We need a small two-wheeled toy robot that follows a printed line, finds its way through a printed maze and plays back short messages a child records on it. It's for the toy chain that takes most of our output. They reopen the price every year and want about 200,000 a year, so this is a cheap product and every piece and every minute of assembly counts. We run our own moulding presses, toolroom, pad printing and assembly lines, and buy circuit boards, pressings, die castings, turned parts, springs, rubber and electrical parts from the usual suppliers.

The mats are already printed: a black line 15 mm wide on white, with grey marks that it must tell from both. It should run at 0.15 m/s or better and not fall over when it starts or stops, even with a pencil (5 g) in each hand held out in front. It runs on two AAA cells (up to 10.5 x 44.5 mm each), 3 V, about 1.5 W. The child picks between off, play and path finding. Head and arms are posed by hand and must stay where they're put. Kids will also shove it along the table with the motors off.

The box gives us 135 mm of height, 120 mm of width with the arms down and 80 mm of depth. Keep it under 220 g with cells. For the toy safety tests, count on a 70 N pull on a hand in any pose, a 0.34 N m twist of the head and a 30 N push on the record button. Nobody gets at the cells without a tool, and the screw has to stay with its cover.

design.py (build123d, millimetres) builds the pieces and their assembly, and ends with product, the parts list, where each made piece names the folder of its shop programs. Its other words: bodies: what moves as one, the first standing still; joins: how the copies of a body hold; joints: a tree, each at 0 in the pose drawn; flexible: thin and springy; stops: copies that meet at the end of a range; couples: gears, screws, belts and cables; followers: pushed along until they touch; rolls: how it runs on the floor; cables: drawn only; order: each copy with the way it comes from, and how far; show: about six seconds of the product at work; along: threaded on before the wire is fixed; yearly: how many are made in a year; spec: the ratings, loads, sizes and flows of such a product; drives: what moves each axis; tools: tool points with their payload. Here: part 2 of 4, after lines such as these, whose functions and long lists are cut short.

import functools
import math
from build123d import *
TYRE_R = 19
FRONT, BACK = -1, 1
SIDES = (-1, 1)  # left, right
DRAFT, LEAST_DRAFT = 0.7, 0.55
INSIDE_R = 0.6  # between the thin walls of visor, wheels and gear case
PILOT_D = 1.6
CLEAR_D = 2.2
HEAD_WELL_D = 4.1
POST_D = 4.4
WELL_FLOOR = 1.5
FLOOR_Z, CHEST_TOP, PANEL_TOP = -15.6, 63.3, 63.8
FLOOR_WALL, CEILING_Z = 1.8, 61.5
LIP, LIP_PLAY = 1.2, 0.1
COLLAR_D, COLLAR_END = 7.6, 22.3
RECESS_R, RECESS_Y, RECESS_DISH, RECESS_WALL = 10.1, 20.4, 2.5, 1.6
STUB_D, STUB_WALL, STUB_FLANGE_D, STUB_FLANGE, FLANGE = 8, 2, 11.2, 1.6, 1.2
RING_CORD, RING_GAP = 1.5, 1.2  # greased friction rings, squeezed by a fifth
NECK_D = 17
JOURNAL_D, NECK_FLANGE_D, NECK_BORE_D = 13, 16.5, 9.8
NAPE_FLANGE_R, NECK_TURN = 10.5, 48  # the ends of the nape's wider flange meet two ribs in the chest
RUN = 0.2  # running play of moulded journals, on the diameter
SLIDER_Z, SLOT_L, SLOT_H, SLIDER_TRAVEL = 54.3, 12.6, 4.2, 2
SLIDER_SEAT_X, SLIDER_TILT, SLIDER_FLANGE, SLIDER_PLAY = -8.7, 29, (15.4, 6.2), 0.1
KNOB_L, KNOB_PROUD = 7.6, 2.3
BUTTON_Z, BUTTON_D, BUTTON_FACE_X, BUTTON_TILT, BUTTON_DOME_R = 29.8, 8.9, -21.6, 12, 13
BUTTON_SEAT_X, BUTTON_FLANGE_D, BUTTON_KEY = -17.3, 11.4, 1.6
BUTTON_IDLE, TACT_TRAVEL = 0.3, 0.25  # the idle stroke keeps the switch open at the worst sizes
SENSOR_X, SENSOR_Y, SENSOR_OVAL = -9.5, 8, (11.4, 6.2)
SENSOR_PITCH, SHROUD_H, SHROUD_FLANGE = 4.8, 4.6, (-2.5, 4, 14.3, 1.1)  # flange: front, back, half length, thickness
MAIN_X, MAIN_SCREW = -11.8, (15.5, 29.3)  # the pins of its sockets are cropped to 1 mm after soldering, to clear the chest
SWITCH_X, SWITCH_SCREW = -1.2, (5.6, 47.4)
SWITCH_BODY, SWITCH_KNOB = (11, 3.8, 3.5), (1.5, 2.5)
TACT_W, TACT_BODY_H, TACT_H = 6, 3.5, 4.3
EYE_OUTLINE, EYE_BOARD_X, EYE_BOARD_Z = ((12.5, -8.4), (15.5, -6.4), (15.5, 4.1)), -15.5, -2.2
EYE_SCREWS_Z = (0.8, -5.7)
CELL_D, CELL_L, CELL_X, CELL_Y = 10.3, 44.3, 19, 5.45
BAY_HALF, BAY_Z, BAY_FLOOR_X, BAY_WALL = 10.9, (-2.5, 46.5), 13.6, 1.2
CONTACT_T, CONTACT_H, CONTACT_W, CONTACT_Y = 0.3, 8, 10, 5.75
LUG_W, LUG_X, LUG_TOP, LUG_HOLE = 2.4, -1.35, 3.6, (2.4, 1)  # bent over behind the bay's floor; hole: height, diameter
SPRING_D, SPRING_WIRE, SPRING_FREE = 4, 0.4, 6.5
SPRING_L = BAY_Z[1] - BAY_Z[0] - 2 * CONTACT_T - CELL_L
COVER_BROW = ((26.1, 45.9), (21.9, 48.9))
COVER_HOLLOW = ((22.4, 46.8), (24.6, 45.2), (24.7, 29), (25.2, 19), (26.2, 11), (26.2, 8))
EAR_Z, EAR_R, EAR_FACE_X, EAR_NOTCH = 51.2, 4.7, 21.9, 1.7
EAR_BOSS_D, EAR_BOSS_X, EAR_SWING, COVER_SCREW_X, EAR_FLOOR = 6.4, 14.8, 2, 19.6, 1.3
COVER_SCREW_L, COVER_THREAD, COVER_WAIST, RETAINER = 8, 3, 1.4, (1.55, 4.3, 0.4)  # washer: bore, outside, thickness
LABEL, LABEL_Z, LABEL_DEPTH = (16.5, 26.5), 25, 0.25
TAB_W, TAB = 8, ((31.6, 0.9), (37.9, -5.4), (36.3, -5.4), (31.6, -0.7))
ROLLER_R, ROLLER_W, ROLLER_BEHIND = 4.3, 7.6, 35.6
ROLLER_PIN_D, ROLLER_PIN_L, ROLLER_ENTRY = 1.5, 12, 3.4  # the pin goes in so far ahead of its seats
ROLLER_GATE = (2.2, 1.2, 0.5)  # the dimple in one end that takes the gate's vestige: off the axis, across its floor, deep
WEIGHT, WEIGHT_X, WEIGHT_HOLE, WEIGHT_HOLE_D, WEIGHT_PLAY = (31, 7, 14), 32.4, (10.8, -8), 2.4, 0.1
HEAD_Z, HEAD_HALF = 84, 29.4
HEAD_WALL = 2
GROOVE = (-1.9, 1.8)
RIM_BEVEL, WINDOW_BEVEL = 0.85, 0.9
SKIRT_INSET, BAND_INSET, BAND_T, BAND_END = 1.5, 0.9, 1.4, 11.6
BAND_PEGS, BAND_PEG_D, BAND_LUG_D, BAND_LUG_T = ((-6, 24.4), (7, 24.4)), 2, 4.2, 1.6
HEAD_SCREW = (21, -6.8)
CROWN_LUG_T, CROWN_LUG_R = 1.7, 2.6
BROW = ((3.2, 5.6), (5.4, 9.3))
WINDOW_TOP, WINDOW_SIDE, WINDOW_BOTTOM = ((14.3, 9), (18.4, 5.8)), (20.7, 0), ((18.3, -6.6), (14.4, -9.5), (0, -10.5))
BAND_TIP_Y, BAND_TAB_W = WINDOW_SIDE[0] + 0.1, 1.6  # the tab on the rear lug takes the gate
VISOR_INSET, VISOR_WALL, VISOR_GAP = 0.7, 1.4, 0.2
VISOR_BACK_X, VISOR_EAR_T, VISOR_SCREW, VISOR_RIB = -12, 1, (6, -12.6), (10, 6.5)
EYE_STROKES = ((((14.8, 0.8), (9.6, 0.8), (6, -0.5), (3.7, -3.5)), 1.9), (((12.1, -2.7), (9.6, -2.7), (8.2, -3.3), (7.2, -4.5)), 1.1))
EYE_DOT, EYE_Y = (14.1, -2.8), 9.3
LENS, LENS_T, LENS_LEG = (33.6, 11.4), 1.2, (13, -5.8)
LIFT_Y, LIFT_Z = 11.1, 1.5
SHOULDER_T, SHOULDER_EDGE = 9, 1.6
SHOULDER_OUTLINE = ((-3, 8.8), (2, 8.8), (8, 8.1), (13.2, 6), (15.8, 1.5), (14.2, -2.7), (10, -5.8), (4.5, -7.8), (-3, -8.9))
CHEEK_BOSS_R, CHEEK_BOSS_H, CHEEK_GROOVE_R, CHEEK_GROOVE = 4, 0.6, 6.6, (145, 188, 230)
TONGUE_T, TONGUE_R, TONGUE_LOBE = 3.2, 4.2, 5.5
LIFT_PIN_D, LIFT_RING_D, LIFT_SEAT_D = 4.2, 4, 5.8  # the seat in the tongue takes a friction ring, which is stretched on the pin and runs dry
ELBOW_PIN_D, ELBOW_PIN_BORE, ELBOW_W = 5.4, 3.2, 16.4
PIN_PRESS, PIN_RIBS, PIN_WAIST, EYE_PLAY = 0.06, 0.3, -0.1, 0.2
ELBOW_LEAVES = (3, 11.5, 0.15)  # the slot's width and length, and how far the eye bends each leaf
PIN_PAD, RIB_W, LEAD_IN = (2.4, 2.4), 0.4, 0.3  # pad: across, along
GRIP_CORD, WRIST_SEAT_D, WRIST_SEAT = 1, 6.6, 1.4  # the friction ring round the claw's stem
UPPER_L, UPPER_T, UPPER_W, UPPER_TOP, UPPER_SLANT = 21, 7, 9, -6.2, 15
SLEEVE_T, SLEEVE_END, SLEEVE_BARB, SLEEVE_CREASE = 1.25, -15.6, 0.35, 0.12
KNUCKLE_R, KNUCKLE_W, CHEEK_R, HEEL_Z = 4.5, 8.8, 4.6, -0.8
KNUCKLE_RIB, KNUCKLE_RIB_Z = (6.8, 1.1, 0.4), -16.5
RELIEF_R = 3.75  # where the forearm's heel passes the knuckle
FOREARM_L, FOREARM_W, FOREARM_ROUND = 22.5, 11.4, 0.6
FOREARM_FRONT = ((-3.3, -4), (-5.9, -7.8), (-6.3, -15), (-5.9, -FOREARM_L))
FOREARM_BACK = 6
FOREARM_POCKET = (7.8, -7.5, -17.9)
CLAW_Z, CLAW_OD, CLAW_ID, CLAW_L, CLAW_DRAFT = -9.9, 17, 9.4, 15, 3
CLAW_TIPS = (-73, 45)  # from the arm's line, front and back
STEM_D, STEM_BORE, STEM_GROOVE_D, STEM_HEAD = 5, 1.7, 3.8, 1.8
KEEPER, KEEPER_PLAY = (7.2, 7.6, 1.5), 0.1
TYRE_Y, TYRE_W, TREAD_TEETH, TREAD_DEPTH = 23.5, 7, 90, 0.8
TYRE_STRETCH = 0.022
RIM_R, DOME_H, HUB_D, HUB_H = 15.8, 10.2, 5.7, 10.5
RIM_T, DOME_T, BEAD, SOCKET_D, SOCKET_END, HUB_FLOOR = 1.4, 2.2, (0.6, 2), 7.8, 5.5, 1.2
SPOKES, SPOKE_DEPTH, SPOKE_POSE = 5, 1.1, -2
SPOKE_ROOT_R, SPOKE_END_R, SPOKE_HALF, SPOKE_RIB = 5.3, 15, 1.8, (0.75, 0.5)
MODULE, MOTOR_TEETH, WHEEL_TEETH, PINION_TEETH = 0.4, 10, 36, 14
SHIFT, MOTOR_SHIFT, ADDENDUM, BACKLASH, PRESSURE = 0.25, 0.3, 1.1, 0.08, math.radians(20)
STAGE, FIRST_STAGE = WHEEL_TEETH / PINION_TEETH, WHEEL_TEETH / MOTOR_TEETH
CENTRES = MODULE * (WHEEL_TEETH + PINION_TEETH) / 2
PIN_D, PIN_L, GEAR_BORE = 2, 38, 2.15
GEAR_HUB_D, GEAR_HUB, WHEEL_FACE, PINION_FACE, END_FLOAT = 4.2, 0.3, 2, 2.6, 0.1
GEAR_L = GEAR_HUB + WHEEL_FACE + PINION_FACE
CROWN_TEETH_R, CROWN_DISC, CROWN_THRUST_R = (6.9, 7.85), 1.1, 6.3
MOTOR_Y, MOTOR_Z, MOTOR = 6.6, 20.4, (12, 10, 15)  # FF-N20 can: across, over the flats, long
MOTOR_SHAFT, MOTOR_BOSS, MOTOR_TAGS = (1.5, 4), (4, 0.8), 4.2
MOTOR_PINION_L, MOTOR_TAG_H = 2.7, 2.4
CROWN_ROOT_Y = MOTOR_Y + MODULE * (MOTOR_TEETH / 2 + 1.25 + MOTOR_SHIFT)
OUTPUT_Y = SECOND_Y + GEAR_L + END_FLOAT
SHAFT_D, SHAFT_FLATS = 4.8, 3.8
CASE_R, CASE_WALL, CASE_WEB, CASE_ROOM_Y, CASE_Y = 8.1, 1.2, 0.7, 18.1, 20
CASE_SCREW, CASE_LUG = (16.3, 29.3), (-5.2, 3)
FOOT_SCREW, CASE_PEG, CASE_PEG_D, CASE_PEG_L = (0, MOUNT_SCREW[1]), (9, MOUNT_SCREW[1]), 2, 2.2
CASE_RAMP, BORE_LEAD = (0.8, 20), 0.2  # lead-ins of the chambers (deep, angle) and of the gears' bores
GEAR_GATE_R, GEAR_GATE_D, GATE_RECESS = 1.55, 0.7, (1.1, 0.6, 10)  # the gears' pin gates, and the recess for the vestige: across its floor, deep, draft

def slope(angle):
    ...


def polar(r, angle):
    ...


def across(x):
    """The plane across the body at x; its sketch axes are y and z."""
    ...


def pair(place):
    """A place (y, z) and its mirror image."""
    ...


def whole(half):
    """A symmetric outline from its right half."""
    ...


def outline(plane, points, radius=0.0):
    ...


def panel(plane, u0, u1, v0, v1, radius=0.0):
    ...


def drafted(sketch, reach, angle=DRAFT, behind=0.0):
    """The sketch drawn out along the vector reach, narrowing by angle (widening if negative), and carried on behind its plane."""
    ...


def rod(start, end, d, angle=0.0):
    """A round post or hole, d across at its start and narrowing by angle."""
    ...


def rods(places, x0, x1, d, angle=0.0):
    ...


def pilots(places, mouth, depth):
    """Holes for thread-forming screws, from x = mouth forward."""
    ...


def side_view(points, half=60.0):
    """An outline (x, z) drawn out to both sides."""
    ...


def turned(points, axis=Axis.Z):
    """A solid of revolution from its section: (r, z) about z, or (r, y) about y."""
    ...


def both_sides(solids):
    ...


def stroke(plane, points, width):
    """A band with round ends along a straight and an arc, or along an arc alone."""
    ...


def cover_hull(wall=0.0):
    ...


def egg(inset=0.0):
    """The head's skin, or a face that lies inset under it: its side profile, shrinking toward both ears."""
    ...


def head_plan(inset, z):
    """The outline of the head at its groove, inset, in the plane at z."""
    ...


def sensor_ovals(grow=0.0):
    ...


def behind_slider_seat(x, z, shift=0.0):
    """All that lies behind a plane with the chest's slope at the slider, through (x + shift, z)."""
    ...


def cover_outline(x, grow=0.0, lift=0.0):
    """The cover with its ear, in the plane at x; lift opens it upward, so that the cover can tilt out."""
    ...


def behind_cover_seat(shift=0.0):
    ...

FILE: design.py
def make_battery_cover():
    """Hooked in at its foot, and screwed at its ear."""
    (x0, z0), (x1, z1) = COVER_BROW
    with BuildPart() as hollow:
        add(side_view([*COVER_HOLLOW, (15, COVER_HOLLOW[-1][1]), (15, COVER_HOLLOW[0][1] + 0.2)]))
        add(drafted(panel(across(20), -BAY_HALF - 0.3, BAY_HALF + 0.3, 0, 50), (10, 0, 0), 2, 1), mode=Mode.INTERSECT)
    with BuildPart() as label:
        add(drafted(panel(across(20), -LABEL[0] / 2, LABEL[0] / 2, LABEL_Z - LABEL[1] / 2, LABEL_Z + LABEL[1] / 2, 0.5), (12, 0, 0), 0))
        add(cover_hull(LABEL_DEPTH), mode=Mode.SUBTRACT)
    with BuildPart() as cover:
        add(cover_hull())
        add(side_view([(x0 + (x0 - x1), z0 - (z1 - z0)), (x1, z1), (x1, 60), (40, 60)]), mode=Mode.SUBTRACT)
        add(side_view([(18, z1 - 0.5), (EAR_FACE_X, z1 - 0.5), (EAR_FACE_X, 60), (18, 60)], 20))
        add(drafted(cover_outline(15), (35, 0, 0), 0), mode=Mode.INTERSECT)
        add(behind_cover_seat(), mode=Mode.INTERSECT)
        add(hollow.part, mode=Mode.SUBTRACT)
        add(label.part, mode=Mode.SUBTRACT)
        # Ribs that hold the cells down, and the tab at the foot
        with BuildPart():
            add(both_sides(drafted(panel(across(CELL_X + CELL_D / 2 + 0.3), CELL_Y - 0.5, CELL_Y + 0.5, 4.5, 24), (8, 0, 0), -DRAFT)))
            add(cover_hull(0.8), mode=Mode.INTERSECT)
        add(side_view(TAB, TAB_W / 2))
        # The ear's boss, with the screw's well, and the recess for its washer and its thread
        ear = [(0, EAR_Z)]
        add(rods(ear, EAR_BOSS_X, EAR_FACE_X - 0.5, EAR_BOSS_D, -DRAFT))
        add(rods(ear, COVER_SCREW_X, 30, HEAD_WELL_D + 0.2) + rods(ear, COVER_SCREW_X - EAR_FLOOR, 10, RETAINER[1] - 0.08, -DRAFT), mode=Mode.SUBTRACT)
        add(rods(ear, 10, 25, CLEAR_D), mode=Mode.SUBTRACT)
    return cover.part


def make_slider():
    """About the middle of its seat in the chest."""
    (length, height), (knob, _) = SLIDER_FLANGE, SWITCH_KNOB
    back, fork = SWITCH_X - SWITCH_BODY[2] - 0.3 - SLIDER_SEAT_X, knob / 2 + SLIDER_PLAY
    with BuildPart() as grip:
        with BuildSketch(across(back)) as shape:
            SlotOverall(KNOB_L, SLOT_H - 0.3)
        extrude(amount=-10)
        add(behind_slider_seat(0, 0, -KNOB_PROUD), mode=Mode.INTERSECT)
        add(behind_slider_seat(0, 0, 0.6), mode=Mode.SUBTRACT)
    with BuildPart() as ridge:
        add(drafted(panel(across(back), -0.5, 0.5, 0.3 - SLOT_H / 2, SLOT_H / 2 - 0.3), (-10, 0, 0), 0))
        add(behind_slider_seat(0, 0, -KNOB_PROUD - 0.9), mode=Mode.INTERSECT)
    with BuildPart() as slider:
        add(drafted(panel(across(back), -length / 2, length / 2, -height / 2, height / 2, 0.5), (-10, 0, 0), 0))
        add(behind_slider_seat(0, 0, 0.1), mode=Mode.INTERSECT)
        add(behind_slider_seat(0, 0, 1.3), mode=Mode.SUBTRACT)
        add(grip.part)
        add(ridge.part)
        # The socket over the switch's knob
        with BuildPart():
            add(drafted(panel(across(back), -2, 2, -2, 2), (-6, 0, 0), -DRAFT))
            add(behind_slider_seat(0, 0, 0.7), mode=Mode.INTERSECT)
        add(drafted(panel(across(back), -fork, fork, -fork - 0.1, fork + 0.1), (-2.8, 0, 0), 0, 1), mode=Mode.SUBTRACT)
    return slider.part


def make_button():
    """About the middle of its seat in the chest."""
    face, tip = BUTTON_FACE_X - BUTTON_SEAT_X, MAIN_X - TACT_H - BUTTON_IDLE - BUTTON_SEAT_X
    centre = Pos(face, 0, 0) * Rot(0, BUTTON_TILT, 0) * Pos(BUTTON_DOME_R, 0, 0)
    with BuildPart() as hollow:
        add(rod((2, 0, 0), (-6, 0, 0), BUTTON_D - 2.4, 1))
        with Locations(centre):
            Sphere(BUTTON_DOME_R - 1.4, mode=Mode.INTERSECT)
        add(rod((tip, 0, 0), (-6, 0, 0), 2, -1), mode=Mode.SUBTRACT)
    with BuildPart() as button:
        add(rod((0.1, 0, 0), (-6, 0, 0), BUTTON_D, DRAFT))
        with Locations(centre):
            Sphere(BUTTON_DOME_R, mode=Mode.INTERSECT)
        # Three pips for the fingertip
        with Locations(*(centre * Rot(0, 0, a) * Pos(0.35 - BUTTON_DOME_R, 0, 0) for a in (-11, 0, 11))):
            Sphere(0.55)
        # Flange with its key
        with BuildSketch(across(0)):
            Circle(BUTTON_FLANGE_D / 2)
            with Locations((0, -BUTTON_FLANGE_D / 2)):
                Rectangle(BUTTON_KEY, 3)
        extrude(amount=1.2)
        add(hollow.part, mode=Mode.SUBTRACT)
    return button.part


def sensor_spots():
    """Emitter and receiver of the left sensor, then receiver and emitter of the right one."""
    return [(0, side * SENSOR_Y + k * SENSOR_PITCH / 2) for side in SIDES for k in SIDES]


def make_sensor_shroud():
    """Four light tubes that keep each emitter from shining into its receiver."""
    front, back, half, thick = SHROUD_FLANGE
    with BuildPart() as shroud:
        add(drafted(sensor_ovals(), (0, 0, -FLOOR_WALL - 0.8), DRAFT))
        # Flange, light tubes and the boss for the board
        add(drafted(panel(Plane.XY, front, back, -half, half, 1), (0, 0, thick), 0))
        add(drafted(sensor_ovals(-0.05), (0, 0, SHROUD_H), DRAFT))
        add(rod((0, 0, 0), (0, 0, SHROUD_H), POST_D + 0.4, DRAFT))
        for x, y in sensor_spots():
            add(rod((x, y, SHROUD_H), (x, y, SHROUD_H - 1.2), 3.9), mode=Mode.SUBTRACT)
            add(rod((x, y, SHROUD_H), (x, y, -4), 3.25, 0.6), mode=Mode.SUBTRACT)
        add(rod((0, 0, SHROUD_H), (0, 0, -1), PILOT_D), mode=Mode.SUBTRACT)
    return shroud.part


def make_tail_roller():
    with BuildPart() as roller:
        with BuildSketch(Plane.XZ):
            with BuildLine():
                ends = [(ROLLER_R - 0.7, side * ROLLER_W / 2) for side in SIDES]
                ThreePointArc(ends[0], (ROLLER_R, 0), ends[1])
                Polyline(ends[1], ((ROLLER_PIN_D + RUN) / 2, ROLLER_W / 2), ((ROLLER_PIN_D + RUN) / 2, -ROLLER_W / 2), ends[0])
            make_face()
        revolve(axis=Axis.Z)
        off, wide, deep = ROLLER_GATE
        add(rod((0, off, ROLLER_W / 2 - deep), (0, off, ROLLER_W / 2), wide, -45), mode=Mode.SUBTRACT)
    return roller.part


def make_tail_weight():
    with BuildPart() as weight:
        with BuildSketch():
            Rectangle(*WEIGHT[:2])
            with Locations(*pair((WEIGHT_HOLE[0], 0))):
                Circle(WEIGHT_HOLE_D / 2, mode=Mode.SUBTRACT)
        extrude(amount=WEIGHT[2])
    return weight.part


SINGLE, BRIDGE = (CONTACT_W / 2, (0,)), (CONTACT_Y + CONTACT_W / 2, (-CONTACT_Y, CONTACT_Y))  # half width, and the places of the lugs


def contact_outline(half):
    """A plate that stands on the bay's floor (x = 0)."""
    edge = [(0, half - 0.4), (0.4, half), (CONTACT_H - 0.8, half), (CONTACT_H, half - 0.8)]
    return [*((x, -y) for x, y in edge), *reversed(edge)]


def contact(half, lugs, hole=0.0):
    """With its lugs as they are bent over after fitting."""
    back = LUG_X - CONTACT_T
    with BuildPart() as plate:
        extrude(outline(Plane.XY, contact_outline(half)), CONTACT_T)
        for y in lugs:
            with BuildSketch(Plane.XZ.offset(-y)) as lug:
                add(outline(Plane.XY, [(0, 0), (0, CONTACT_T), (LUG_X, CONTACT_T), (LUG_X, LUG_TOP), (back, LUG_TOP), (back, 0)]))
                fillet(lug.vertices().sort_by_distance((LUG_X, CONTACT_T, 0))[0], CONTACT_T)
                fillet(lug.vertices().sort_by_distance((back, 0, 0))[0], 2 * CONTACT_T)
            extrude(amount=LUG_W / 2, both=True)
        if hole:
            add(rods([(y, LUG_HOLE[0]) for y in lugs], LUG_X, back, hole), mode=Mode.SUBTRACT)
    return plate.part


def make_single_contact():
    return contact(*SINGLE, LUG_HOLE[1])


def make_bridge_contact():
    return contact(*BRIDGE)


def make_cell_spring():
    with BuildPart() as spring:
        with BuildSketch():
            Circle(SPRING_D / 2)
            Circle(SPRING_D / 2 - SPRING_WIRE, mode=Mode.SUBTRACT)
        extrude(amount=SPRING_L)
    return spring.part


# ---------------------------------------------------------------- head


def window_outline(x, grow=0.0):
    """The visor's window, with the brow that dips into it."""
    flip = lambda points: [(-y, z) for y, z in points]
    edge = [*WINDOW_TOP, WINDOW_SIDE, *WINDOW_BOTTOM[:2]]
    with BuildSketch(across(x)) as shape:
        with BuildLine():
            Polyline(*flip([WINDOW_TOP[0], *BROW[::-1]]), *BROW, WINDOW_TOP[0])
            for points in (edge, flip(edge)):
                ThreePointArc(*points[:3])
                ThreePointArc(*points[2:])
            ThreePointArc(edge[-1], WINDOW_BOTTOM[2], flip(edge)[-1])
        make_face()
        if grow:
            offset(amount=grow, kind=Kind.INTERSECTION)
    return shape.sketch


def window():
    return drafted(window_outline(VISOR_BACK_X + 0.3), (-20, 0, 0), 0)


def on_face(y, z, inset=0.0):
    """The point of the head's front, or of a face inset under it, that lies at y, z."""
    return min((point for point, _ in egg(inset).find_intersection_points(Axis((0, y, z), (1, 0, 0)))), key=lambda point: point.X)


@functools.cache
def window_bevel():
    """A funnel from the visor's face to the skin, all round the window."""
    face = window_outline(0).face()
    ring, sections = face.outer_wire().order_edges(), [[], [], [], []]
    for before, edge, after in zip([ring[-1], *ring], ring, [*ring[1:], ring[0]]):
        rows = []
        for t in (0, 0.25, 0.5, 0.75, 1):
            m, n = (way.cross(face.normal_at()) for way in (edge % t, {0: before % 1, 1: after % 0}.get(t, edge % t)))
            a, b = edge @ t, edge @ t + (m + n) * WINDOW_BEVEL / (1 + m.dot(n))
            a, b = on_face(a.Y, a.Z, VISOR_INSET - 0.1), on_face(b.Y, b.Z)
            a, b = a + (a - b) * 0.4, b + (b - a) * 0.6
            rows.append((Vector(VISOR_BACK_X - 1, a.Y, a.Z), a, b, Vector(-32, b.Y, b.Z)))
        for edges, points in zip(sections, zip(*rows)):
            edges.append(Edge.make_spline(list(points), parameters=[0, 1, 2, 3, 4]))
    return Solid.make_loft([Wire(edges) for edges in sections], ruled=True)


def rim_bevel(z, way):
    """What is taken off the edge of the groove at z, for the shell above (1) or below (-1) it."""
    with BuildPart() as ring:
        add(rod((0, 0, z - way * 0.4), (0, 0, z + way * 1.2), 80))
        loft([head_plan(RIM_BEVEL + 0.5, z - way * 0.5), head_plan(RIM_BEVEL - 1.3, z + way * 1.3)], ruled=True, mode=Mode.SUBTRACT)
    return ring.part


def head_side(way, shift=0.0):
    return side_view([(shift, -60), (shift, 60), (way * 80, 60), (way * 80, -60)], 80)


def head_lip(play=0.0):
    """The chin's tongue, which enters a rebate of the nape"""
    with BuildPart() as tongue:
        add(both_sides(drafted(panel(across(-1), NECK_D / 2 + 1.5 - play, 35, -25, GROOVE[0] - 1.2 + play), (1 + LIP + play, 0, 0), 0)))
        add(egg(HEAD_WALL / 2 - play), mode=Mode.INTERSECT)
    return tongue.part


COLLAR_Z = PANEL_TOP + 0.03 - HEAD_Z
NECK_FLANGE_Z = CEILING_Z - RING_GAP - 0.03 - HEAD_Z

def neck_tube():
    return rod((0, 0, -80), (0, 0, -10), NECK_BORE_D)


def jaw(way):
    """Half of the lower head with its half of the neck, before it is hollowed."""
    flange = NECK_FLANGE_D / 2 if way == FRONT else NAPE_FLANGE_R
    with BuildPart() as body:
        add(egg())
        add(turned([(0, -16), (NECK_D / 2, -16), (NECK_D / 2, COLLAR_Z + 0.08), (JOURNAL_D / 2, COLLAR_Z), (JOURNAL_D / 2, NECK_FLANGE_Z),
                    (flange, NECK_FLANGE_Z - (flange - JOURNAL_D / 2) * slope(2)), (flange, NECK_FLANGE_Z - FLANGE), (0, NECK_FLANGE_Z - FLANGE - 0.2)]))
        add(side_view([(-way * 3, GROOVE[0] + 3 * slope(DRAFT)), (way * 40, GROOVE[0] - 40 * slope(DRAFT)), (way * 40, -40), (-way * 3, -40)]), mode=Mode.INTERSECT)
        add(rim_bevel(GROOVE[0], -1), mode=Mode.SUBTRACT)
    return body.part


def wall_posts(place, x, reach, d, web, toward):
    """Two posts along x, each tied to the wall beside it by a web"""
    with BuildSketch(across(x)) as shape:
        with Locations(place):
            Circle(d / 2)
            Rectangle(8, web, rotation=toward, align=(Align.MIN, Align.CENTER))
    return both_sides(drafted(shape.sketch, (reach, 0, 0), -LEAST_DRAFT))


def make_chin():
    """The front half of the lower head; it carries the visor."""
    ear_face = VISOR_BACK_X - VISOR_EAR_T
    with BuildPart() as room:
        add(egg(HEAD_WALL))
        add(wall_posts(HEAD_SCREW, 0, -20, POST_D, 1.2, -38) + wall_posts(VISOR_SCREW, ear_face, -12, POST_D - 0.2, 2.6, -80), mode=Mode.SUBTRACT)
    with BuildPart() as half:
        add(head_side(FRONT))
        add(head_lip())
    with BuildPart() as chin:
        add(jaw(FRONT))
        add(half.part, mode=Mode.INTERSECT)
        add(room.part, mode=Mode.SUBTRACT)
        add([neck_tube(), *window()], mode=Mode.SUBTRACT)
        add(window_bevel(), mode=Mode.SUBTRACT)
        add(pilots(pair(HEAD_SCREW), 0, 7) + pilots(pair(VISOR_SCREW), ear_face, 4.5), mode=Mode.SUBTRACT)
    return chin.part


def head_wells(grow=0.0):
    return rods(pair(HEAD_SCREW), CROWN_LUG_T + WELL_FLOOR - grow, 35, HEAD_WELL_D + 2 * grow, -LEAST_DRAFT)


def make_nape():
    """The rear half of the lower head; its two screws also hold the crown."""
    with BuildPart() as room:
        add(egg(HEAD_WALL))
        add(wall_posts(HEAD_SCREW, CROWN_LUG_T, 28, HEAD_WELL_D + 2, 4.4, -38), mode=Mode.SUBTRACT)
    with BuildPart() as nape:
        add(jaw(BACK))
        add(head_side(BACK), mode=Mode.INTERSECT)
        add(room.part, mode=Mode.SUBTRACT)
        add(head_lip(LIP_PLAY), mode=Mode.SUBTRACT)
        add([neck_tube(), *head_wells()], mode=Mode.SUBTRACT)
        add(rods(pair(HEAD_SCREW), 0, 6, CLEAR_D), mode=Mode.SUBTRACT)
    return nape.part


def head_ring(outer, inner, z0, z1):
    """A strip that follows the groove, between two insets, with draft on both faces."""
    lean = (z1 - z0) * slope(DRAFT)
    with BuildPart() as ring:
        loft([head_plan(outer, z0), head_plan(outer - lean, z1)], ruled=True)
        loft([head_plan(inner, z0 - 0.5), head_plan(inner + lean, z1 + 0.5)], ruled=True, mode=Mode.SUBTRACT)
    return ring.part


BAND_Z = sum(GROOVE) / 2


def make_crown():
    y, z = HEAD_SCREW
    with BuildPart() as inside:
        # The skirt that forms the back of the groove
        add(head_ring(SKIRT_INSET, SKIRT_INSET + 1.2, GROOVE[0] + 0.05, 7))
        add(head_side(BACK, BAND_END + 0.1), mode=Mode.INTERSECT)
        # Lugs for the head screws and pegs for the bands
        lug = panel(Plane.XY.offset(z), 0.03, CROWN_LUG_T - 0.03, y - CROWN_LUG_R, y + CROWN_LUG_R)
        with BuildPart():
            add(both_sides(drafted(lug, (0, 0, 22), -LEAST_DRAFT, CROWN_LUG_R + 1)))
            with BuildSketch(across(-2)):
                with Locations(*pair((y, z + 12))):
                    SlotCenterToCenter(24, 2 * CROWN_LUG_R + 0.5, rotation=90)
            extrude(amount=6, mode=Mode.INTERSECT)
        for px, py in BAND_PEGS:
            seat = BAND_Z + BAND_LUG_T / 2
            add(both_sides([rod((px, py, seat), (px, py, 15), BAND_PEG_D + 1, -DRAFT), rod((px, py, seat), (px, py, seat - BAND_LUG_T - 0.6), BAND_PEG_D - 0.15)]))
        # Ribs behind the visor's upper edge, which take a push on the face
        rib = panel(Plane.XY.offset(VISOR_RIB[1]), VISOR_BACK_X + 0.2, VISOR_BACK_X + 4.7, VISOR_RIB[0] - 0.55, VISOR_RIB[0] + 0.55)
        add(both_sides(drafted(rib, (0, 0, 12), -LEAST_DRAFT)))
        add(egg(0.5), mode=Mode.INTERSECT)
    with BuildPart() as crown:
        add(egg())
        add(egg(HEAD_WALL), mode=Mode.SUBTRACT)
        split(bisect_by=Plane.XY.offset(GROOVE[1]))
        add(window(), mode=Mode.SUBTRACT)
        add(rim_bevel(GROOVE[1], 1), mode=Mode.SUBTRACT)
        add(window_bevel(), mode=Mode.SUBTRACT)
        add(inside.part)
        add(rods(pair(HEAD_SCREW), -2, 4, CLEAR_D + 0.1), mode=Mode.SUBTRACT)
    return crown.part


def make_side_band():
    """The right one, about its own middle height; turned over it is the left one."""
    half = (GROOVE[1] - GROOVE[0]) / 2 - 0.08
    with BuildPart() as band:
        extrude(head_plan(BAND_INSET, 0), half, both=True)
        extrude(head_plan(BAND_INSET + BAND_T, 0), half, both=True, mode=Mode.SUBTRACT)
        add(drafted(panel(Plane.XY, -25, BAND_END, BAND_TIP_Y, 35), (0, 0, 5), 0, 5), mode=Mode.INTERSECT)
        with BuildSketch():
            x, y = BAND_PEGS[-1]
            add(panel(Plane.XY, x - BAND_TAB_W / 2, x + BAND_TAB_W / 2, BAND_TIP_Y, y))
            for x, y in BAND_PEGS:
                with Locations((x, y)):
                    Circle(BAND_LUG_D / 2)
                    Rectangle(2.9, BAND_LUG_D - 0.6, rotation=math.degrees(math.atan2(y, 0.7 * x)), align=(Align.MIN, Align.CENTER))
                    Circle(BAND_PEG_D / 2, mode=Mode.SUBTRACT)
        extrude(amount=BAND_LUG_T / 2, both=True)
    return band.part


def eye_windows(grow=0.0):
    with BuildSketch(across(-12)) as eyes:
        for side in SIDES:
            for points, width in EYE_STROKES:
                add(stroke(Plane.XY, [(side * y, z) for y, z in points], width + 2 * grow))
        with Locations(*pair(EYE_DOT)):
            Circle(0.6 + grow)
    return drafted(eyes.sketch, (-18, 0, 0), 0)


EYE_SCREWS = [(0, z) for z in EYE_SCREWS_Z]


def make_visor():
    with BuildPart() as room:
        add(drafted(window_outline(VISOR_BACK_X, -VISOR_GAP - 1.1), (-18, 0, 0), DRAFT, 1))
        add(egg(VISOR_INSET + VISOR_WALL), mode=Mode.INTERSECT)
        fillet([edge for edge in room.edges() if edge.center().X < VISOR_BACK_X], INSIDE_R)
        add(rods(EYE_SCREWS, EYE_BOARD_X, -28, POST_D - 0.2, -DRAFT), mode=Mode.SUBTRACT)
    with BuildPart() as visor:
        add(drafted(window_outline(VISOR_BACK_X, -VISOR_GAP / 2), (-18, 0, 0), DRAFT))
        add(egg(VISOR_INSET), mode=Mode.INTERSECT)
        # Ears for the screws into the chin
        with BuildSketch(across(VISOR_BACK_X)):
            with Locations(*pair((VISOR_SCREW[0], VISOR_SCREW[1] + 1))):
                SlotCenterToCenter(2, POST_D, rotation=90)
            with Locations(*pair(VISOR_SCREW)):
                Circle(CLEAR_D / 2, mode=Mode.SUBTRACT)
        extrude(amount=-VISOR_EAR_T)
        add(room.part, mode=Mode.SUBTRACT)
        add(eye_windows(0.07), mode=Mode.SUBTRACT)
        add(pilots(EYE_SCREWS, EYE_BOARD_X, 6), mode=Mode.SUBTRACT)
    return visor.part


def make_eye_lens():
    """A translucent plate behind the visor, whose raised strokes fill the eye windows."""
    under = VISOR_INSET + VISOR_WALL + 0.08
    with BuildPart() as strokes:
        add(eye_windows(-0.03))
        add(egg(VISOR_INSET + 0.05), mode=Mode.INTERSECT)
    with BuildPart() as lens:
        with BuildSketch(across(-12)):
            with Locations((0, EYE_BOARD_Z)):
                RectangleRounded(*LENS, 3.5)
            with Locations((0, EYE_SCREWS_Z[0] + 2), (0, EYE_SCREWS_Z[1] - 2)):
                SlotCenterToCenter(4, POST_D + 0.2, rotation=90, mode=Mode.SUBTRACT)
        extrude(amount=-18)
        add(egg(under), mode=Mode.INTERSECT)
        add(strokes.part)
        add(egg(under + LENS_T), mode=Mode.SUBTRACT)
        # Legs on which the eye board bears
        with BuildPart():
            add(rods(pair(LENS_LEG), EYE_BOARD_X - 0.03, -26, 1.8, -1))
            add(egg(under + LENS_T / 2), mode=Mode.INTERSECT)
    return lens.part


# ---------------------------------------------------------------- arms


def pivot_hole(d, length, lead=LEAD_IN):
    """A hole along z through a fork, tongue or knuckle, with a lead-in at each end."""
    r, h = d / 2, length / 2
    half = [(r, h - lead), (r + lead / 2, h), (r + lead / 2, h + 1), (0, h + 1)]
    return turned([*half, *((x, -z) for x, z in reversed(half))])


ALONG_X, ALONG_Y = Rot(0, 90, 0), Rot(90, 0, 0)
LIFT_PIN_L, KNUCKLE_T = SHOULDER_T + 2 * CHEEK_BOSS_H, KNUCKLE_W - 0.16


def shoulder_pockets():
    """The coring through the housing, and the slot for the tongue under its bridge."""
    core = drafted(panel(Plane.XY, -2.3, 2.3, 1.4, 4.2, 0.4), (0, 0, 15), -DRAFT) + drafted(panel(Plane.XY, -2.3, 2.3, 1.4, 4.2, 0.4), (0, 0, -15), -DRAFT)
    bridge_z, web_y = LIFT_Z + TONGUE_R + 0.7, LIFT_Y - TONGUE_LOBE - 0.2
    profile = outline(across(-3), [(web_y, bridge_z), (LIFT_Y - 1.5, bridge_z + 0.05), (LIFT_Y - 1.3, 30), (40, 30), (40, -30), (web_y, -30)])
    half = TONGUE_T / 2 + 0.08
    with BuildPart() as slot:
        add(drafted(panel(Plane.XZ.offset(-web_y), -half, half, -31, 31), (0, 40, 0), -LEAST_DRAFT, 1))
        add(drafted(profile, (6, 0, 0), 0), mode=Mode.INTERSECT)
    return core, slot.solids()


def make_shoulder():
    """About its swing axis, from the floor of the recess."""
    half, pin, flange_y = SHOULDER_T / 2, (LIFT_Y, LIFT_Z), -RECESS_WALL - RING_GAP
    with BuildPart() as shoulder:
        with BuildSketch(across(0)):
            with BuildLine():
                edge = Spline(*SHOULDER_OUTLINE)
                Line(edge @ 1, edge @ 0)
            make_face()
        extrude(amount=half, both=True)
        fillet([e for e in shoulder.edges() if e.geom_type != GeomType.LINE], SHOULDER_EDGE)
        # Its foot follows the dish of the recess
        dish = [(RECESS_R - RECESS_DISH + r, RECESS_DISH + y) for r, y in (polar(RECESS_DISH - 0.2, a) for a in (-60, -30, 0))]
        add(turned([(0, 0.02), (RECESS_R - RECESS_DISH - 0.3, 0.12), *dish, (dish[-1][0], 20), (0, 20)], Axis.Y), mode=Mode.INTERSECT)
        for side in SIDES:
            add(rod((side * (half - SHOULDER_EDGE), *pin), (side * (half - 0.05), *pin), 2 * CHEEK_BOSS_R, DRAFT))
            add(rod((side * (half - 0.05), *pin), (side * (half + CHEEK_BOSS_H), *pin), 2 * CHEEK_BOSS_R - 0.04, 55))
            groove = stroke(across(side * half), [(LIFT_Y + y, LIFT_Z + z) for y, z in (polar(CHEEK_GROOVE_R, a) for a in CHEEK_GROOVE)], 1.1)
            add(drafted(groove, (-side * 0.4, 0, 0), 0, 1), mode=Mode.SUBTRACT)
        # Stub and flange
        add([rod((0, 1, 0), (0, flange_y, 0), STUB_D), rod((0, flange_y, 0), (0, flange_y - STUB_FLANGE, 0), STUB_FLANGE_D)])
        core, slot = shoulder_pockets()
        add([*core, *slot, stub_bore(), Pos(0, *pin) * ALONG_X * pivot_hole(LIFT_PIN_D, LIFT_PIN_L)], mode=Mode.SUBTRACT)
    return shoulder.part


def stub_bore():
    return rod((0, 2, 0), (0, -30, 0), STUB_D - 2 * STUB_WALL, -DRAFT)


def slanted(z, y):
    """A point of the upper arm's slanted top, or of a line z above it."""
    return y, UPPER_TOP + z + y * slope(UPPER_SLANT)


def both_ways(sketch, back, front=None, angle=DRAFT):
    """A sketch across x, drawn out to both sides of the parting with draft."""
    return drafted(sketch, (back, 0, 0), angle) + drafted(sketch, (-(front or back), 0, 0), angle)


WAIST_W, WAIST_FRONT = UPPER_W - 2 * SLEEVE_T - 0.1, UPPER_T / 2 - SLEEVE_T - 0.05
COLLAR_T = 1.2


def tongue_slot(length=0.0):
    return drafted(panel(Plane.XZ.offset(-3.4), -0.5, 0.5, -4.4, -0.9), (0, 4 + length, 0), 0)


def make_right_upper_arm():
    """About its lift pin: y outward, x rearward."""
    half, w, waist = UPPER_T / 2, UPPER_W / 2, WAIST_W / 2
    with BuildPart() as arm:
        with BuildSketch(across(0)):
            Circle(TONGUE_R)
            add(outline(Plane.XY, [polar(TONGUE_R, 40), (TONGUE_LOBE, -0.2), slanted(0.05, w - 0.3), slanted(0.05, w - 1.5), slanted(-0.3, w - 1.5),
                                   slanted(-0.3, 0.6 - w), (-TONGUE_R, 0)]))
        extrude(amount=TONGUE_T / 2, both=True)
        chamfer([edge for edge in arm.edges() if abs(edge.center().X) > 1 and edge.center().Z > -0.5 and edge.geom_type == GeomType.CIRCLE], LEAD_IN)
        add(tongue_slot(), mode=Mode.SUBTRACT)
        add(both_ways(outline(across(0), [slanted(0, -w), slanted(0, w - 1.5), slanted(-COLLAR_T, w - 1.5), slanted(-COLLAR_T, -w)]), half))
        # The waist under the sleeve, whose barbs hook behind its back corners
        with BuildPart():
            add(drafted(outline(Plane.XY.offset(SLEEVE_END - 0.5), [(x, y) for y, x in whole([(waist - 0.05, -WAIST_FRONT), (waist, 0), (waist - 0.05, half - 1.15),
                (waist - SLEEVE_BARB - 0.1, half - 1.15), (waist - SLEEVE_BARB - 0.1, half)])]), (0, 0, 15), 0))
            add(drafted(outline(across(-5), [slanted(-0.1, -w), slanted(-0.1, w), (w, -20), (-w, -20)]), (10, 0, 0), 0), mode=Mode.INTERSECT)
        add(both_ways(panel(across(0), -KNUCKLE_W / 2, KNUCKLE_W / 2, -UPPER_L, SLEEVE_END), half))
        # The knuckle, whose relief ends in the step that the forearm's heel meets when the arm is straight
        with BuildSketch(Plane.XZ):
            with Locations((0, -UPPER_L)):
                Circle(KNUCKLE_R)
                add(outline(Plane.XY, [(6, HEEL_Z), (0, HEEL_Z), (0, -RELIEF_R), (-6, 0.4 - RELIEF_R), (-6, -6), (6, -6)]), mode=Mode.SUBTRACT)
                Circle(RELIEF_R)
        extrude(amount=KNUCKLE_T / 2, both=True)
        pocket = outline(across(half), [slanted(-1.8, -1.6), slanted(-1.8, 1.6), (1.6, 3.9 - UPPER_L), (-1.6, 3.9 - UPPER_L)])
        add(drafted(pocket, (-half - 0.9, 0, 0), DRAFT, 2), mode=Mode.SUBTRACT)
        long, wide, high = KNUCKLE_RIB
        add(drafted(panel(across(0.2 - half), -long / 2, long / 2, KNUCKLE_RIB_Z - wide / 2, KNUCKLE_RIB_Z + wide / 2, 0.45), (-high - 0.2, 0, 0), 10))
        for place, d, width in ((ALONG_X, LIFT_PIN_D, TONGUE_T), (Pos(0, 0, -UPPER_L) * ALONG_Y, ELBOW_PIN_D, KNUCKLE_T)):
            add(place * pivot_hole(d + EYE_PLAY, width), mode=Mode.SUBTRACT)
        # The seat of the lift's friction ring, which the shoulder's cheek closes
        add(rod((TONGUE_T / 2 - WRIST_SEAT, 0, 0), (TONGUE_T / 2 + 1, 0, 0), LIFT_SEAT_D), mode=Mode.SUBTRACT)
    return arm.part


def make_left_upper_arm():
    with BuildPart() as arm:
        add(mirror(make_right_upper_arm(), Plane.XZ, mode=Mode.PRIVATE))
    return arm.part


def sleeve_section():
    half, w, waist = UPPER_T / 2, UPPER_W / 2, WAIST_W / 2 + 0.03
    with BuildSketch() as outer:
        Polygon(*((x, y) for y, x in whole([(w, -half), (w + SLEEVE_CREASE, 0), (w, half)])[::-1]), align=None)
        fillet([v for v in outer.vertices() if abs(v.X) > 1], 0.5)
    hook = half - 1.05
    inner = [(waist, -WAIST_FRONT - 0.03), (waist, hook), (waist - SLEEVE_BARB - 0.05, hook), (waist - SLEEVE_BARB - 0.05, hook + 0.3), (waist, half + 0.3)]
    return outer.sketch, outline(Plane.XY, [(x, y) for y, x in whole(inner)])


def make_right_sleeve():
    """It snaps on the upper arm from the front."""
    outer, inner = (shape.moved(Pos(0, 0, SLEEVE_END + 0.05)) for shape in sleeve_section())
    w = UPPER_W / 2
    with BuildPart() as sleeve:
        add(drafted(outer, (0, 0, 12), LEAST_DRAFT))
        add(drafted(inner, (0, 0, 12), -LEAST_DRAFT), mode=Mode.SUBTRACT)
        top = [slanted(-COLLAR_T - 0.08, -w - 1), slanted(-COLLAR_T - 0.08, w - 1.4), slanted(0, w - 1.4), slanted(0, w + 1)]
        add(drafted(outline(across(-5), [*top, (w + 1, -20), (-w - 1, -20)]), (10, 0, 0), 0), mode=Mode.INTERSECT)
    return sleeve.part


def make_left_sleeve():
    with BuildPart() as sleeve:
        add(mirror(make_right_sleeve(), Plane.XZ, mode=Mode.PRIVATE))
    return sleeve.part


def wrist_bore():
    """With the seat of the friction ring at its mouth"""
    r, seat, step, top = (STEM_D + RUN) / 2, WRIST_SEAT_D / 2, WRIST_SEAT - FOREARM_L, FOREARM_POCKET[2] + 0.5
    mouth = [(seat + LEAD_IN / 2, -60), (seat + LEAD_IN / 2, -FOREARM_L - 0.1), (seat, LEAD_IN - 0.1 - FOREARM_L)]
    return turned([(0, -60), *mouth, (seat, step), (r, step), (r, top), (0, top)])


def forearm_pocket():
    width, top, bottom = FOREARM_POCKET
    return drafted(panel(across(0), -width / 2, width / 2, bottom, top, 0.4), (-4, 0, 0), DRAFT, 30)


def make_forearm():
    """About the elbow."""
    w, gap = FOREARM_W / 2, KNUCKLE_W / 2 + 0.05
    with BuildPart() as groove:
        with BuildSketch(across(-8)):
            with Locations((0, -FOREARM_L)):
                SlotOverall(21, 6.6, rotation=90)
                SlotOverall(19, 4.6, rotation=90, mode=Mode.SUBTRACT)
        extrude(amount=8 + FOREARM_FRONT[-1][0] + 0.3)
    with BuildPart() as forearm:
        with BuildSketch(Plane.XZ):
            with BuildLine():
                ThreePointArc(*FOREARM_FRONT[1:])
                Polyline(FOREARM_FRONT[-1], (0, -FOREARM_L - 0.1), (FOREARM_BACK, -FOREARM_L), (FOREARM_BACK, HEEL_Z - 0.02), (0, HEEL_Z - 0.02), *FOREARM_FRONT[:2])
            make_face()
        extrude(amount=w + 1, both=True)
        with BuildPart(mode=Mode.INTERSECT):
            extrude(outline(Plane.XY, [(x, y) for y, x in whole([(w - 0.15, -7), (w, 0), (w - 0.15, 7)])]), 30, both=True)
        sides = [e for e in forearm.edges() if abs(e.center().Y) > w - 0.5 and abs(e.center().X) > 5.5 and e.length > 8]
        fillet(sides, FOREARM_ROUND)
        end = panel(Plane.XY.offset(-FOREARM_L - 0.1), FOREARM_FRONT[-1][0] + FOREARM_ROUND, FOREARM_BACK - FOREARM_ROUND, FOREARM_ROUND - w, w - FOREARM_ROUND, 0.2)
        add(drafted(end, (0, 0, FOREARM_L), -40, 0.1), mode=Mode.INTERSECT)
        with BuildPart() as cheeks:
            add(rod((0, -ELBOW_W / 2, 0), (0, ELBOW_W / 2, 0), 2 * CHEEK_R))
            fillet(cheeks.edges().filter_by(GeomType.CIRCLE), 1.2)
        with BuildSketch(Plane.XZ):
            Circle(KNUCKLE_R + 0.15)
            add(panel(Plane.XY, RELIEF_R + 0.15, 6, -6, HEEL_Z - 0.02), mode=Mode.SUBTRACT)
        extrude(amount=gap, both=True, mode=Mode.SUBTRACT)
        add(groove.part, mode=Mode.SUBTRACT)
        add([*forearm_pocket(), wrist_bore(), ALONG_Y * pivot_hole(ELBOW_PIN_D, ELBOW_W)], mode=Mode.SUBTRACT)
    return forearm.part


def stem_core():
    return rod((0, 0, -3.6), (0, 0, 30), STEM_BORE, -LEAST_DRAFT)


def make_claw():
    """About the wrist: z runs up the forearm, and the jaws open downward."""
    middle, width = (CLAW_OD + CLAW_ID) / 4, (CLAW_OD - CLAW_ID) / 2
    floor = FOREARM_L + FOREARM_POCKET[2]
    head = floor + KEEPER[2] + KEEPER_PLAY
    front, back = CLAW_TIPS
    path = [(x, CLAW_Z + z) for x, z in (polar(middle, a - 90) for a in (back, 180, 360 + front))]
    with BuildPart() as claw:
        jaws = stroke(Plane.XZ, path, width)
        for side in SIDES:
            add(drafted(jaws, (0, side * CLAW_L / 2, 0), CLAW_DRAFT))
        fillet([e for e in claw.edges() if abs(e.center().Y) > CLAW_L / 2 - 0.01], 0.4)
        # Neck, and the stem with the groove for its keeper
        r, groove, top = STEM_D / 2, STEM_GROOVE_D / 2, head + STEM_HEAD
        stem = [(r, -0.12), (r, floor - 0.9), (groove, floor - 0.1), (groove, head), (r, head), (r, top - 0.6), (r - 0.4, top), (0, top)]
        add(turned([(0, -3.6), (4.4, -3.6), (3.9, -1.3), (3.6, -0.12), *stem]))
        for side in SIDES:
            add(rod((0, side * (CLAW_L / 2 - 0.2), CLAW_Z + middle), (0, side * CLAW_L, CLAW_Z + middle), 1.5), mode=Mode.SUBTRACT)
        add(stem_core(), mode=Mode.SUBTRACT)
    return claw.part


def make_wrist_keeper():
    """A fork that slides into the groove of the claw's stem, and is cemented in the forearm's pocket"""
    (long, wide, thick), r = KEEPER, STEM_GROOVE_D / 2 + KEEPER_PLAY / 2
    with BuildPart() as keeper:
        with BuildSketch():
            RectangleRounded(long, wide, 0.5)
            Circle(r, mode=Mode.SUBTRACT)
            add(outline(Plane.XY, [(x, y) for y, x in whole([(r, 0), (r, 0.8 - long / 2), (r + 0.6, -0.4 - long / 2)])]), mode=Mode.SUBTRACT)
        extrude(amount=thick)
        chamfer([e for e in keeper.edges().group_by(Axis.Z)[0] if abs(e.center().Y) > wide / 2 - 0.01], LEAD_IN)
    return keeper.part


def spring_pin(d, bore, length, leaves):
    """A tube along z whose ribbed ends are pressed into the cheeks. A slot leaves two leaves between them, whose pads spring out behind the cheeks,
    press on the eye with about 15 N and hold 17 N mm"""
    (slot_w, slot_l, bend), (pad_w, pad_l), h = leaves, PIN_PAD, length / 2
    end, waist, rib, pad = (d + PIN_PRESS) / 2, (d + PIN_WAIST) / 2, (d + PIN_RIBS) / 2, (d + EYE_PLAY) / 2 + bend
    half = [(waist, slot_l / 2 - 0.5), (end, slot_l / 2), (end, h - LEAD_IN), (end - LEAD_IN / 2, h), (bore / 2 + h * slope(LEAST_DRAFT), h)]
    with BuildPart() as pads:
        add(turned([(waist - 0.2, -pad_l / 2 - 0.5), (pad, 0.5 - pad_l / 2), (pad, pad_l / 2 - 0.5), (waist - 0.2, pad_l / 2 + 0.5)]))
        Box(pad_w, 2 * d, length, mode=Mode.INTERSECT)
    with BuildPart() as ribs:
        crest = [(end - 0.2, slot_l / 2), (rib, slot_l / 2 + 0.2), (rib, h - 0.5), (end - 0.2, h - 0.1)]
        with PolarLocations(0, 4):
            for side in SIDES:
                add(drafted(outline(Plane.XZ, [(r, side * z) for r, z in crest]), (0, RIB_W / 2, 0), 0, RIB_W / 2))
    with BuildPart() as pin:
        add(turned([*half, (bore / 2, 0), *((r, -z) for r, z in reversed(half))]))
        add(pads.part)
        add(ribs.part)
        add(both_ways(panel(across(0), -slot_w / 2, slot_w / 2, -slot_l / 2, slot_l / 2, 0.6), d, angle=-DRAFT), mode=Mode.SUBTRACT)
    return pin.part


def make_lift_pin():
    """Solid, since it takes a pull on the hand."""
    r, h = (LIFT_PIN_D + PIN_PRESS) / 2, LIFT_PIN_L / 2
    half = [(r, h - LEAD_IN), (r - LEAD_IN / 2, h), (0, h)]
    return turned([*half, *((x, -z) for x, z in reversed(half))])


def make_elbow_pin():
    return spring_pin(ELBOW_PIN_D, ELBOW_PIN_BORE, ELBOW_W, ELBOW_LEAVES)


# ---------------------------------------------------------------- wheels


def dome(drop=0.0):
    """All that lies under the wheel's domed face, or under one that is lower by drop."""
    radius = (RIM_R ** 2 + (DOME_H - TYRE_W) ** 2) / 2 / (DOME_H - TYRE_W)
    with BuildPart() as body:
        with BuildSketch(Plane.XZ):
            with BuildLine():
                arc = CenterArc((0, DOME_H - drop - radius), radius, 60, 30)
                Polyline(arc @ 1, (0, -5), ((arc @ 0).X, -5), arc @ 0)
            make_face()
        revolve(axis=Axis.Z)
    return body.part


def flatted(d, flats, z):
    """A round shaft's section with two flats."""
    with BuildSketch(Plane.XY.offset(z)) as shape:
        Circle(d / 2)
        Rectangle(flats, d + 1, mode=Mode.INTERSECT)
    return shape.sketch


SOCKET_START = COLLAR_END + 0.7 - TYRE_Y


def make_wheel():
    high, wide = BEAD
    with BuildPart() as star:
        with BuildSketch():
            for k in range(SPOKES):
                with Locations(Rot(0, 0, 90 + k * 360 / SPOKES)):
                    root, (rib_in, rib_out) = polar(SPOKE_ROOT_R, 180 / SPOKES), SPOKE_RIB
                    half = [root, (SPOKE_END_R, SPOKE_HALF), (SPOKE_END_R, rib_out), (4.6, rib_in)]
                    with BuildSketch(mode=Mode.PRIVATE) as spoke:
                        Polygon((0, 0), *((x, -y) for x, y in half), *reversed(half), align=None)
                        fillet([v for v in spoke.vertices() if v.X > SPOKE_END_R - 0.1 or abs(v.Y) < 1 < v.X], 0.55)
                    add(spoke.sketch)
        extrude(amount=HUB_H + 1)
        add(dome(SPOKE_DEPTH), mode=Mode.SUBTRACT)
    with BuildPart() as hollow:
        add(rod((0, 0, -1), (0, 0, DOME_H), 2 * (RIM_R - RIM_T), 1))
        add(dome(DOME_T), mode=Mode.INTERSECT)
        fillet([edge for edge in hollow.edges() if edge.is_closed and edge.center().Z > 0], INSIDE_R)
    with BuildPart() as wheel:
        bead = [(RIM_R, (TYRE_W - wide) / 2 - 0.3), (RIM_R + high, (TYRE_W - wide) / 2), (RIM_R + high, (TYRE_W + wide) / 2), (RIM_R, (TYRE_W + wide) / 2 + 0.3)]
        add(turned([(0, 0), (RIM_R - 0.3, 0), (RIM_R, 0.3), *bead, (RIM_R - 0.08, DOME_H + 1), (0, DOME_H + 1)]))
        add(dome(), mode=Mode.INTERSECT)
        add(hollow.part, mode=Mode.SUBTRACT)
        add(star.part, mode=Mode.SUBTRACT)
        add(turned([(0, SOCKET_END), (HUB_D / 2 + 0.1, SOCKET_END), (HUB_D / 2, HUB_H - 0.3), (HUB_D / 2 - 0.3, HUB_H), (0, HUB_H)]))
        # Socket for the flats of the output shaft
        add(rod((0, 0, SOCKET_START), (0, 0, DOME_H - DOME_T + 0.1), SOCKET_D - 0.2, -DRAFT))
        fillet(wheel.edges(Select.LAST).filter_by(GeomType.CIRCLE).sort_by(Axis.Z)[-1], INSIDE_R)
        add(drafted(flatted(SHAFT_D + 0.04, SHAFT_FLATS + 0.12, SOCKET_END), (0, 0, -8), -LEAST_DRAFT), mode=Mode.SUBTRACT)
        add([rod((0, 0, SOCKET_END + HUB_FLOOR), (0, 0, HUB_H + 1), HEAD_WELL_D - 0.1, -DRAFT), rod((0, 0, 0), (0, 0, HUB_H), CLEAR_D)], mode=Mode.SUBTRACT)
    return wheel.part


def make_tyre():
    high, wide = BEAD
    pitch, bore = 360 / TREAD_TEETH, RIM_R * (1 - TYRE_STRETCH)
    with BuildPart() as tyre:
        with BuildSketch():
            Polygon(*(polar(r, pitch * (k + turn)) for k in range(TREAD_TEETH)
                      for r, turn in ((TYRE_R, -0.1), (TYRE_R, 0.1), (TYRE_R - TREAD_DEPTH, 0.5))), align=None)
        extrude(amount=TYRE_W)
        # The groove for the wheel's bead
        groove = [(bore, (TYRE_W - wide) / 2 - 0.35), (bore + high + 0.05, (TYRE_W - wide) / 2), (bore + high + 0.05, (TYRE_W + wide) / 2), (bore, (TYRE_W + wide) / 2 + 0.35)]
        add(turned([(0, -1), (bore, -1), *groove, (bore, TYRE_W + 1), (0, TYRE_W + 1)]), mode=Mode.SUBTRACT)
    return tyre.part


# ---------------------------------------------------------------- gearbox


def half_tooth(teeth, shift, r):
    """Half the angle, in radians, that an involute tooth takes at radius r."""
    there = math.acos(min(MODULE * teeth / 2 * math.cos(PRESSURE) / r, 1))
    return (math.pi / 2 + 2 * shift * math.tan(PRESSURE) - BACKLASH / 2 / MODULE) / teeth + math.tan(PRESSURE) - PRESSURE - math.tan(there) + there


def teeth_outline(teeth, shift, z, first, addendum=ADDENDUM):
    """A spur gear's section at z, with a tooth at the angle first."""
    pitch = MODULE * teeth / 2
    root, tip = pitch - MODULE * (1.25 - shift), pitch + MODULE * (addendum + shift)
    foot = max(root, pitch * math.cos(PRESSURE))
    point = lambda k, side, r: (*polar(r, first + k * 360 / teeth + side * math.degrees(half_tooth(teeth, shift, r))), z)
    edges = []
    for k in range(teeth):
        for side in SIDES:
            edges.append(Edge.make_three_point_arc(*(point(k, side, r) for r in (foot, 0.55 * foot + 0.45 * tip, tip))))
            if foot > root:
                edges.append(Edge.make_line(point(k, side, root), point(k, side, foot)))
        edges += [Edge.make_line(point(k, -1, tip), point(k, 1, tip)), Edge.make_line(point(k, 1, root), point(k + 1, -1, root))]
    return Face(Wire(edges))


UP = (0, 0, 1)
WHEEL_TOOTH, PINION_TOOTH = 90, 90 + 180 / PINION_TEETH  # a wheel's tooth faces a pinion's gap


def bore_lead(z=0.0):
    """The lead-in at the end of a gear's bore that goes on the pin first."""
    return rod((0, 0, z), (0, 0, z + 2 * BORE_LEAD), GEAR_BORE + 2 * BORE_LEAD, 35)


def gate_recess(face=0.0, way=-1, reach=GEAR_HUB_D / 2):
    """A groove from a gear's bore into its thrust face, which lies at z = face and looks along way. The gate breaks off at its floor"""
    wide, deep, draft = GATE_RECESS
    with BuildSketch(Plane.XY.offset(face - way * deep)) as floor:
        with Locations((reach / 2, 0)):
            SlotCenterToCenter(reach, wide)
    return drafted(floor.sketch, (0, 0, way * deep), -draft)


def make_motor_pinion():
    with BuildPart() as pinion:
        extrude(teeth_outline(MOTOR_TEETH, MOTOR_SHIFT, 0, 0, 0.9), MOTOR_PINION_L, UP)
        add(rod((0, 0, 0), (0, 0, MOTOR_PINION_L), MOTOR_SHAFT[0] - 0.05), mode=Mode.SUBTRACT)
    return pinion.part

def crown_tooth():
    """One face-gear tooth on +y, standing down from z = 0. At each radius it is the rack that rolls with the motor's pinion there."""
    base, sections = MODULE * MOTOR_TEETH / 2 * math.cos(PRESSURE), []
    root = CROWN_ROOT_Y - MOTOR_Y
    for r in (CROWN_TEETH_R[0], sum(CROWN_TEETH_R) / 2, CROWN_TEETH_R[1] - 0.04):
        roll = r / FIRST_STAGE
        half = roll * (math.pi / MOTOR_TEETH - half_tooth(MOTOR_TEETH, MOTOR_SHIFT, roll)) - BACKLASH / 2
        flank = [(half + (h - roll) * math.tan(math.acos(base / roll)), r, h - root) for h in (root - 2.1 * MODULE, root + 0.05)]
        sections.append(Wire.make_polygon([*flank, *((-x, y, z) for x, y, z in reversed(flank))]))
    return Solid.make_loft(sections, ruled=True)


def make_crown_gear():
    """From the root of its face teeth, z outward."""
    hub_end = CASE_WEB + 1.5 * END_FLOAT - CROWN_ROOT_Y
    with BuildPart() as gear:
        add(rod((0, 0, 0), (0, 0, CROWN_DISC), 2 * CROWN_TEETH_R[1]))
        with PolarLocations(0, WHEEL_TEETH):
            add(crown_tooth())
        extrude(teeth_outline(PINION_TEETH, SHIFT, CROWN_DISC, PINION_TOOTH), PINION_FACE, UP)
        add(rod((0, 0, 0), (0, 0, hub_end), GEAR_HUB_D + 0.2, DRAFT))
        add(rod((0, 0, -1), (0, 0, 5), GEAR_BORE), mode=Mode.SUBTRACT)
        add(rod((0, 0, -1), (0, 0, hub_end - 1), GEAR_BORE, -0.5), mode=Mode.SUBTRACT)
        add(bore_lead(hub_end), mode=Mode.SUBTRACT)
        add(gate_recess(CROWN_DISC + PINION_FACE, 1, GEAR_GATE_R), mode=Mode.SUBTRACT)
    return gear.part


def make_compound_gear():
    with BuildPart() as gear:
        add(rod((0, 0, 0), (0, 0, GEAR_HUB), GEAR_HUB_D))
        extrude(teeth_outline(WHEEL_TEETH, -SHIFT, GEAR_HUB, WHEEL_TOOTH), WHEEL_FACE, UP)
        extrude(teeth_outline(PINION_TEETH, SHIFT, GEAR_HUB + WHEEL_FACE, PINION_TOOTH), PINION_FACE, UP)
        add(rod((0, 0, 0), (0, 0, GEAR_L), GEAR_BORE), mode=Mode.SUBTRACT)
        add(bore_lead(), mode=Mode.SUBTRACT)
        add(gate_recess(), mode=Mode.SUBTRACT)
    return gear.part


def make_output_gear():
    """With the shaft that carries the wheel."""
    thrust, flats, end = (y - OUTPUT_Y for y in (CASE_ROOM_Y - END_FLOAT, TYRE_Y + SOCKET_START - 0.1, TYRE_Y + SOCKET_END))
    with BuildPart() as gear:
        add(rod((0, 0, 0), (0, 0, 1), GEAR_HUB_D))
        extrude(teeth_outline(WHEEL_TEETH, -SHIFT, thrust - 0.2 - WHEEL_FACE, WHEEL_TOOTH), WHEEL_FACE, UP)
        add([rod((0, 0, 1), (0, 0, thrust), SHAFT_D + 2), rod((0, 0, thrust), (0, 0, flats), SHAFT_D + 0.12, LEAST_DRAFT)])
        add(drafted(flatted(SHAFT_D - 0.12, SHAFT_FLATS - 0.02, end), (0, 0, flats - end), -LEAST_DRAFT))
        chamfer(gear.edges().group_by(Axis.Z)[-1], 0.25)
        add([rod((0, 0, 0), (0, 0, PIN_L / 2 + 0.3 - OUTPUT_Y), GEAR_BORE), rod((0, 0, end), (0, 0, end - 7.6), PILOT_D)], mode=Mode.SUBTRACT)
        add(bore_lead(), mode=Mode.SUBTRACT)
        add(gate_recess(), mode=Mode.SUBTRACT)
    return gear.part


def gear_room(radius):
    with BuildPart() as room:
        with BuildSketch(Plane.XZ):
            with Locations((0, CENTRES / 2)):
                SlotCenterToCenter(CENTRES, 2 * radius, rotation=90)
        extrude(amount=CASE_Y + 1, both=True)
    return room.part


MOTOR_TOP = MOTOR_Z + MOTOR[2]
CASE_SCREWS = [*pair(CASE_SCREW), FOOT_SCREW]
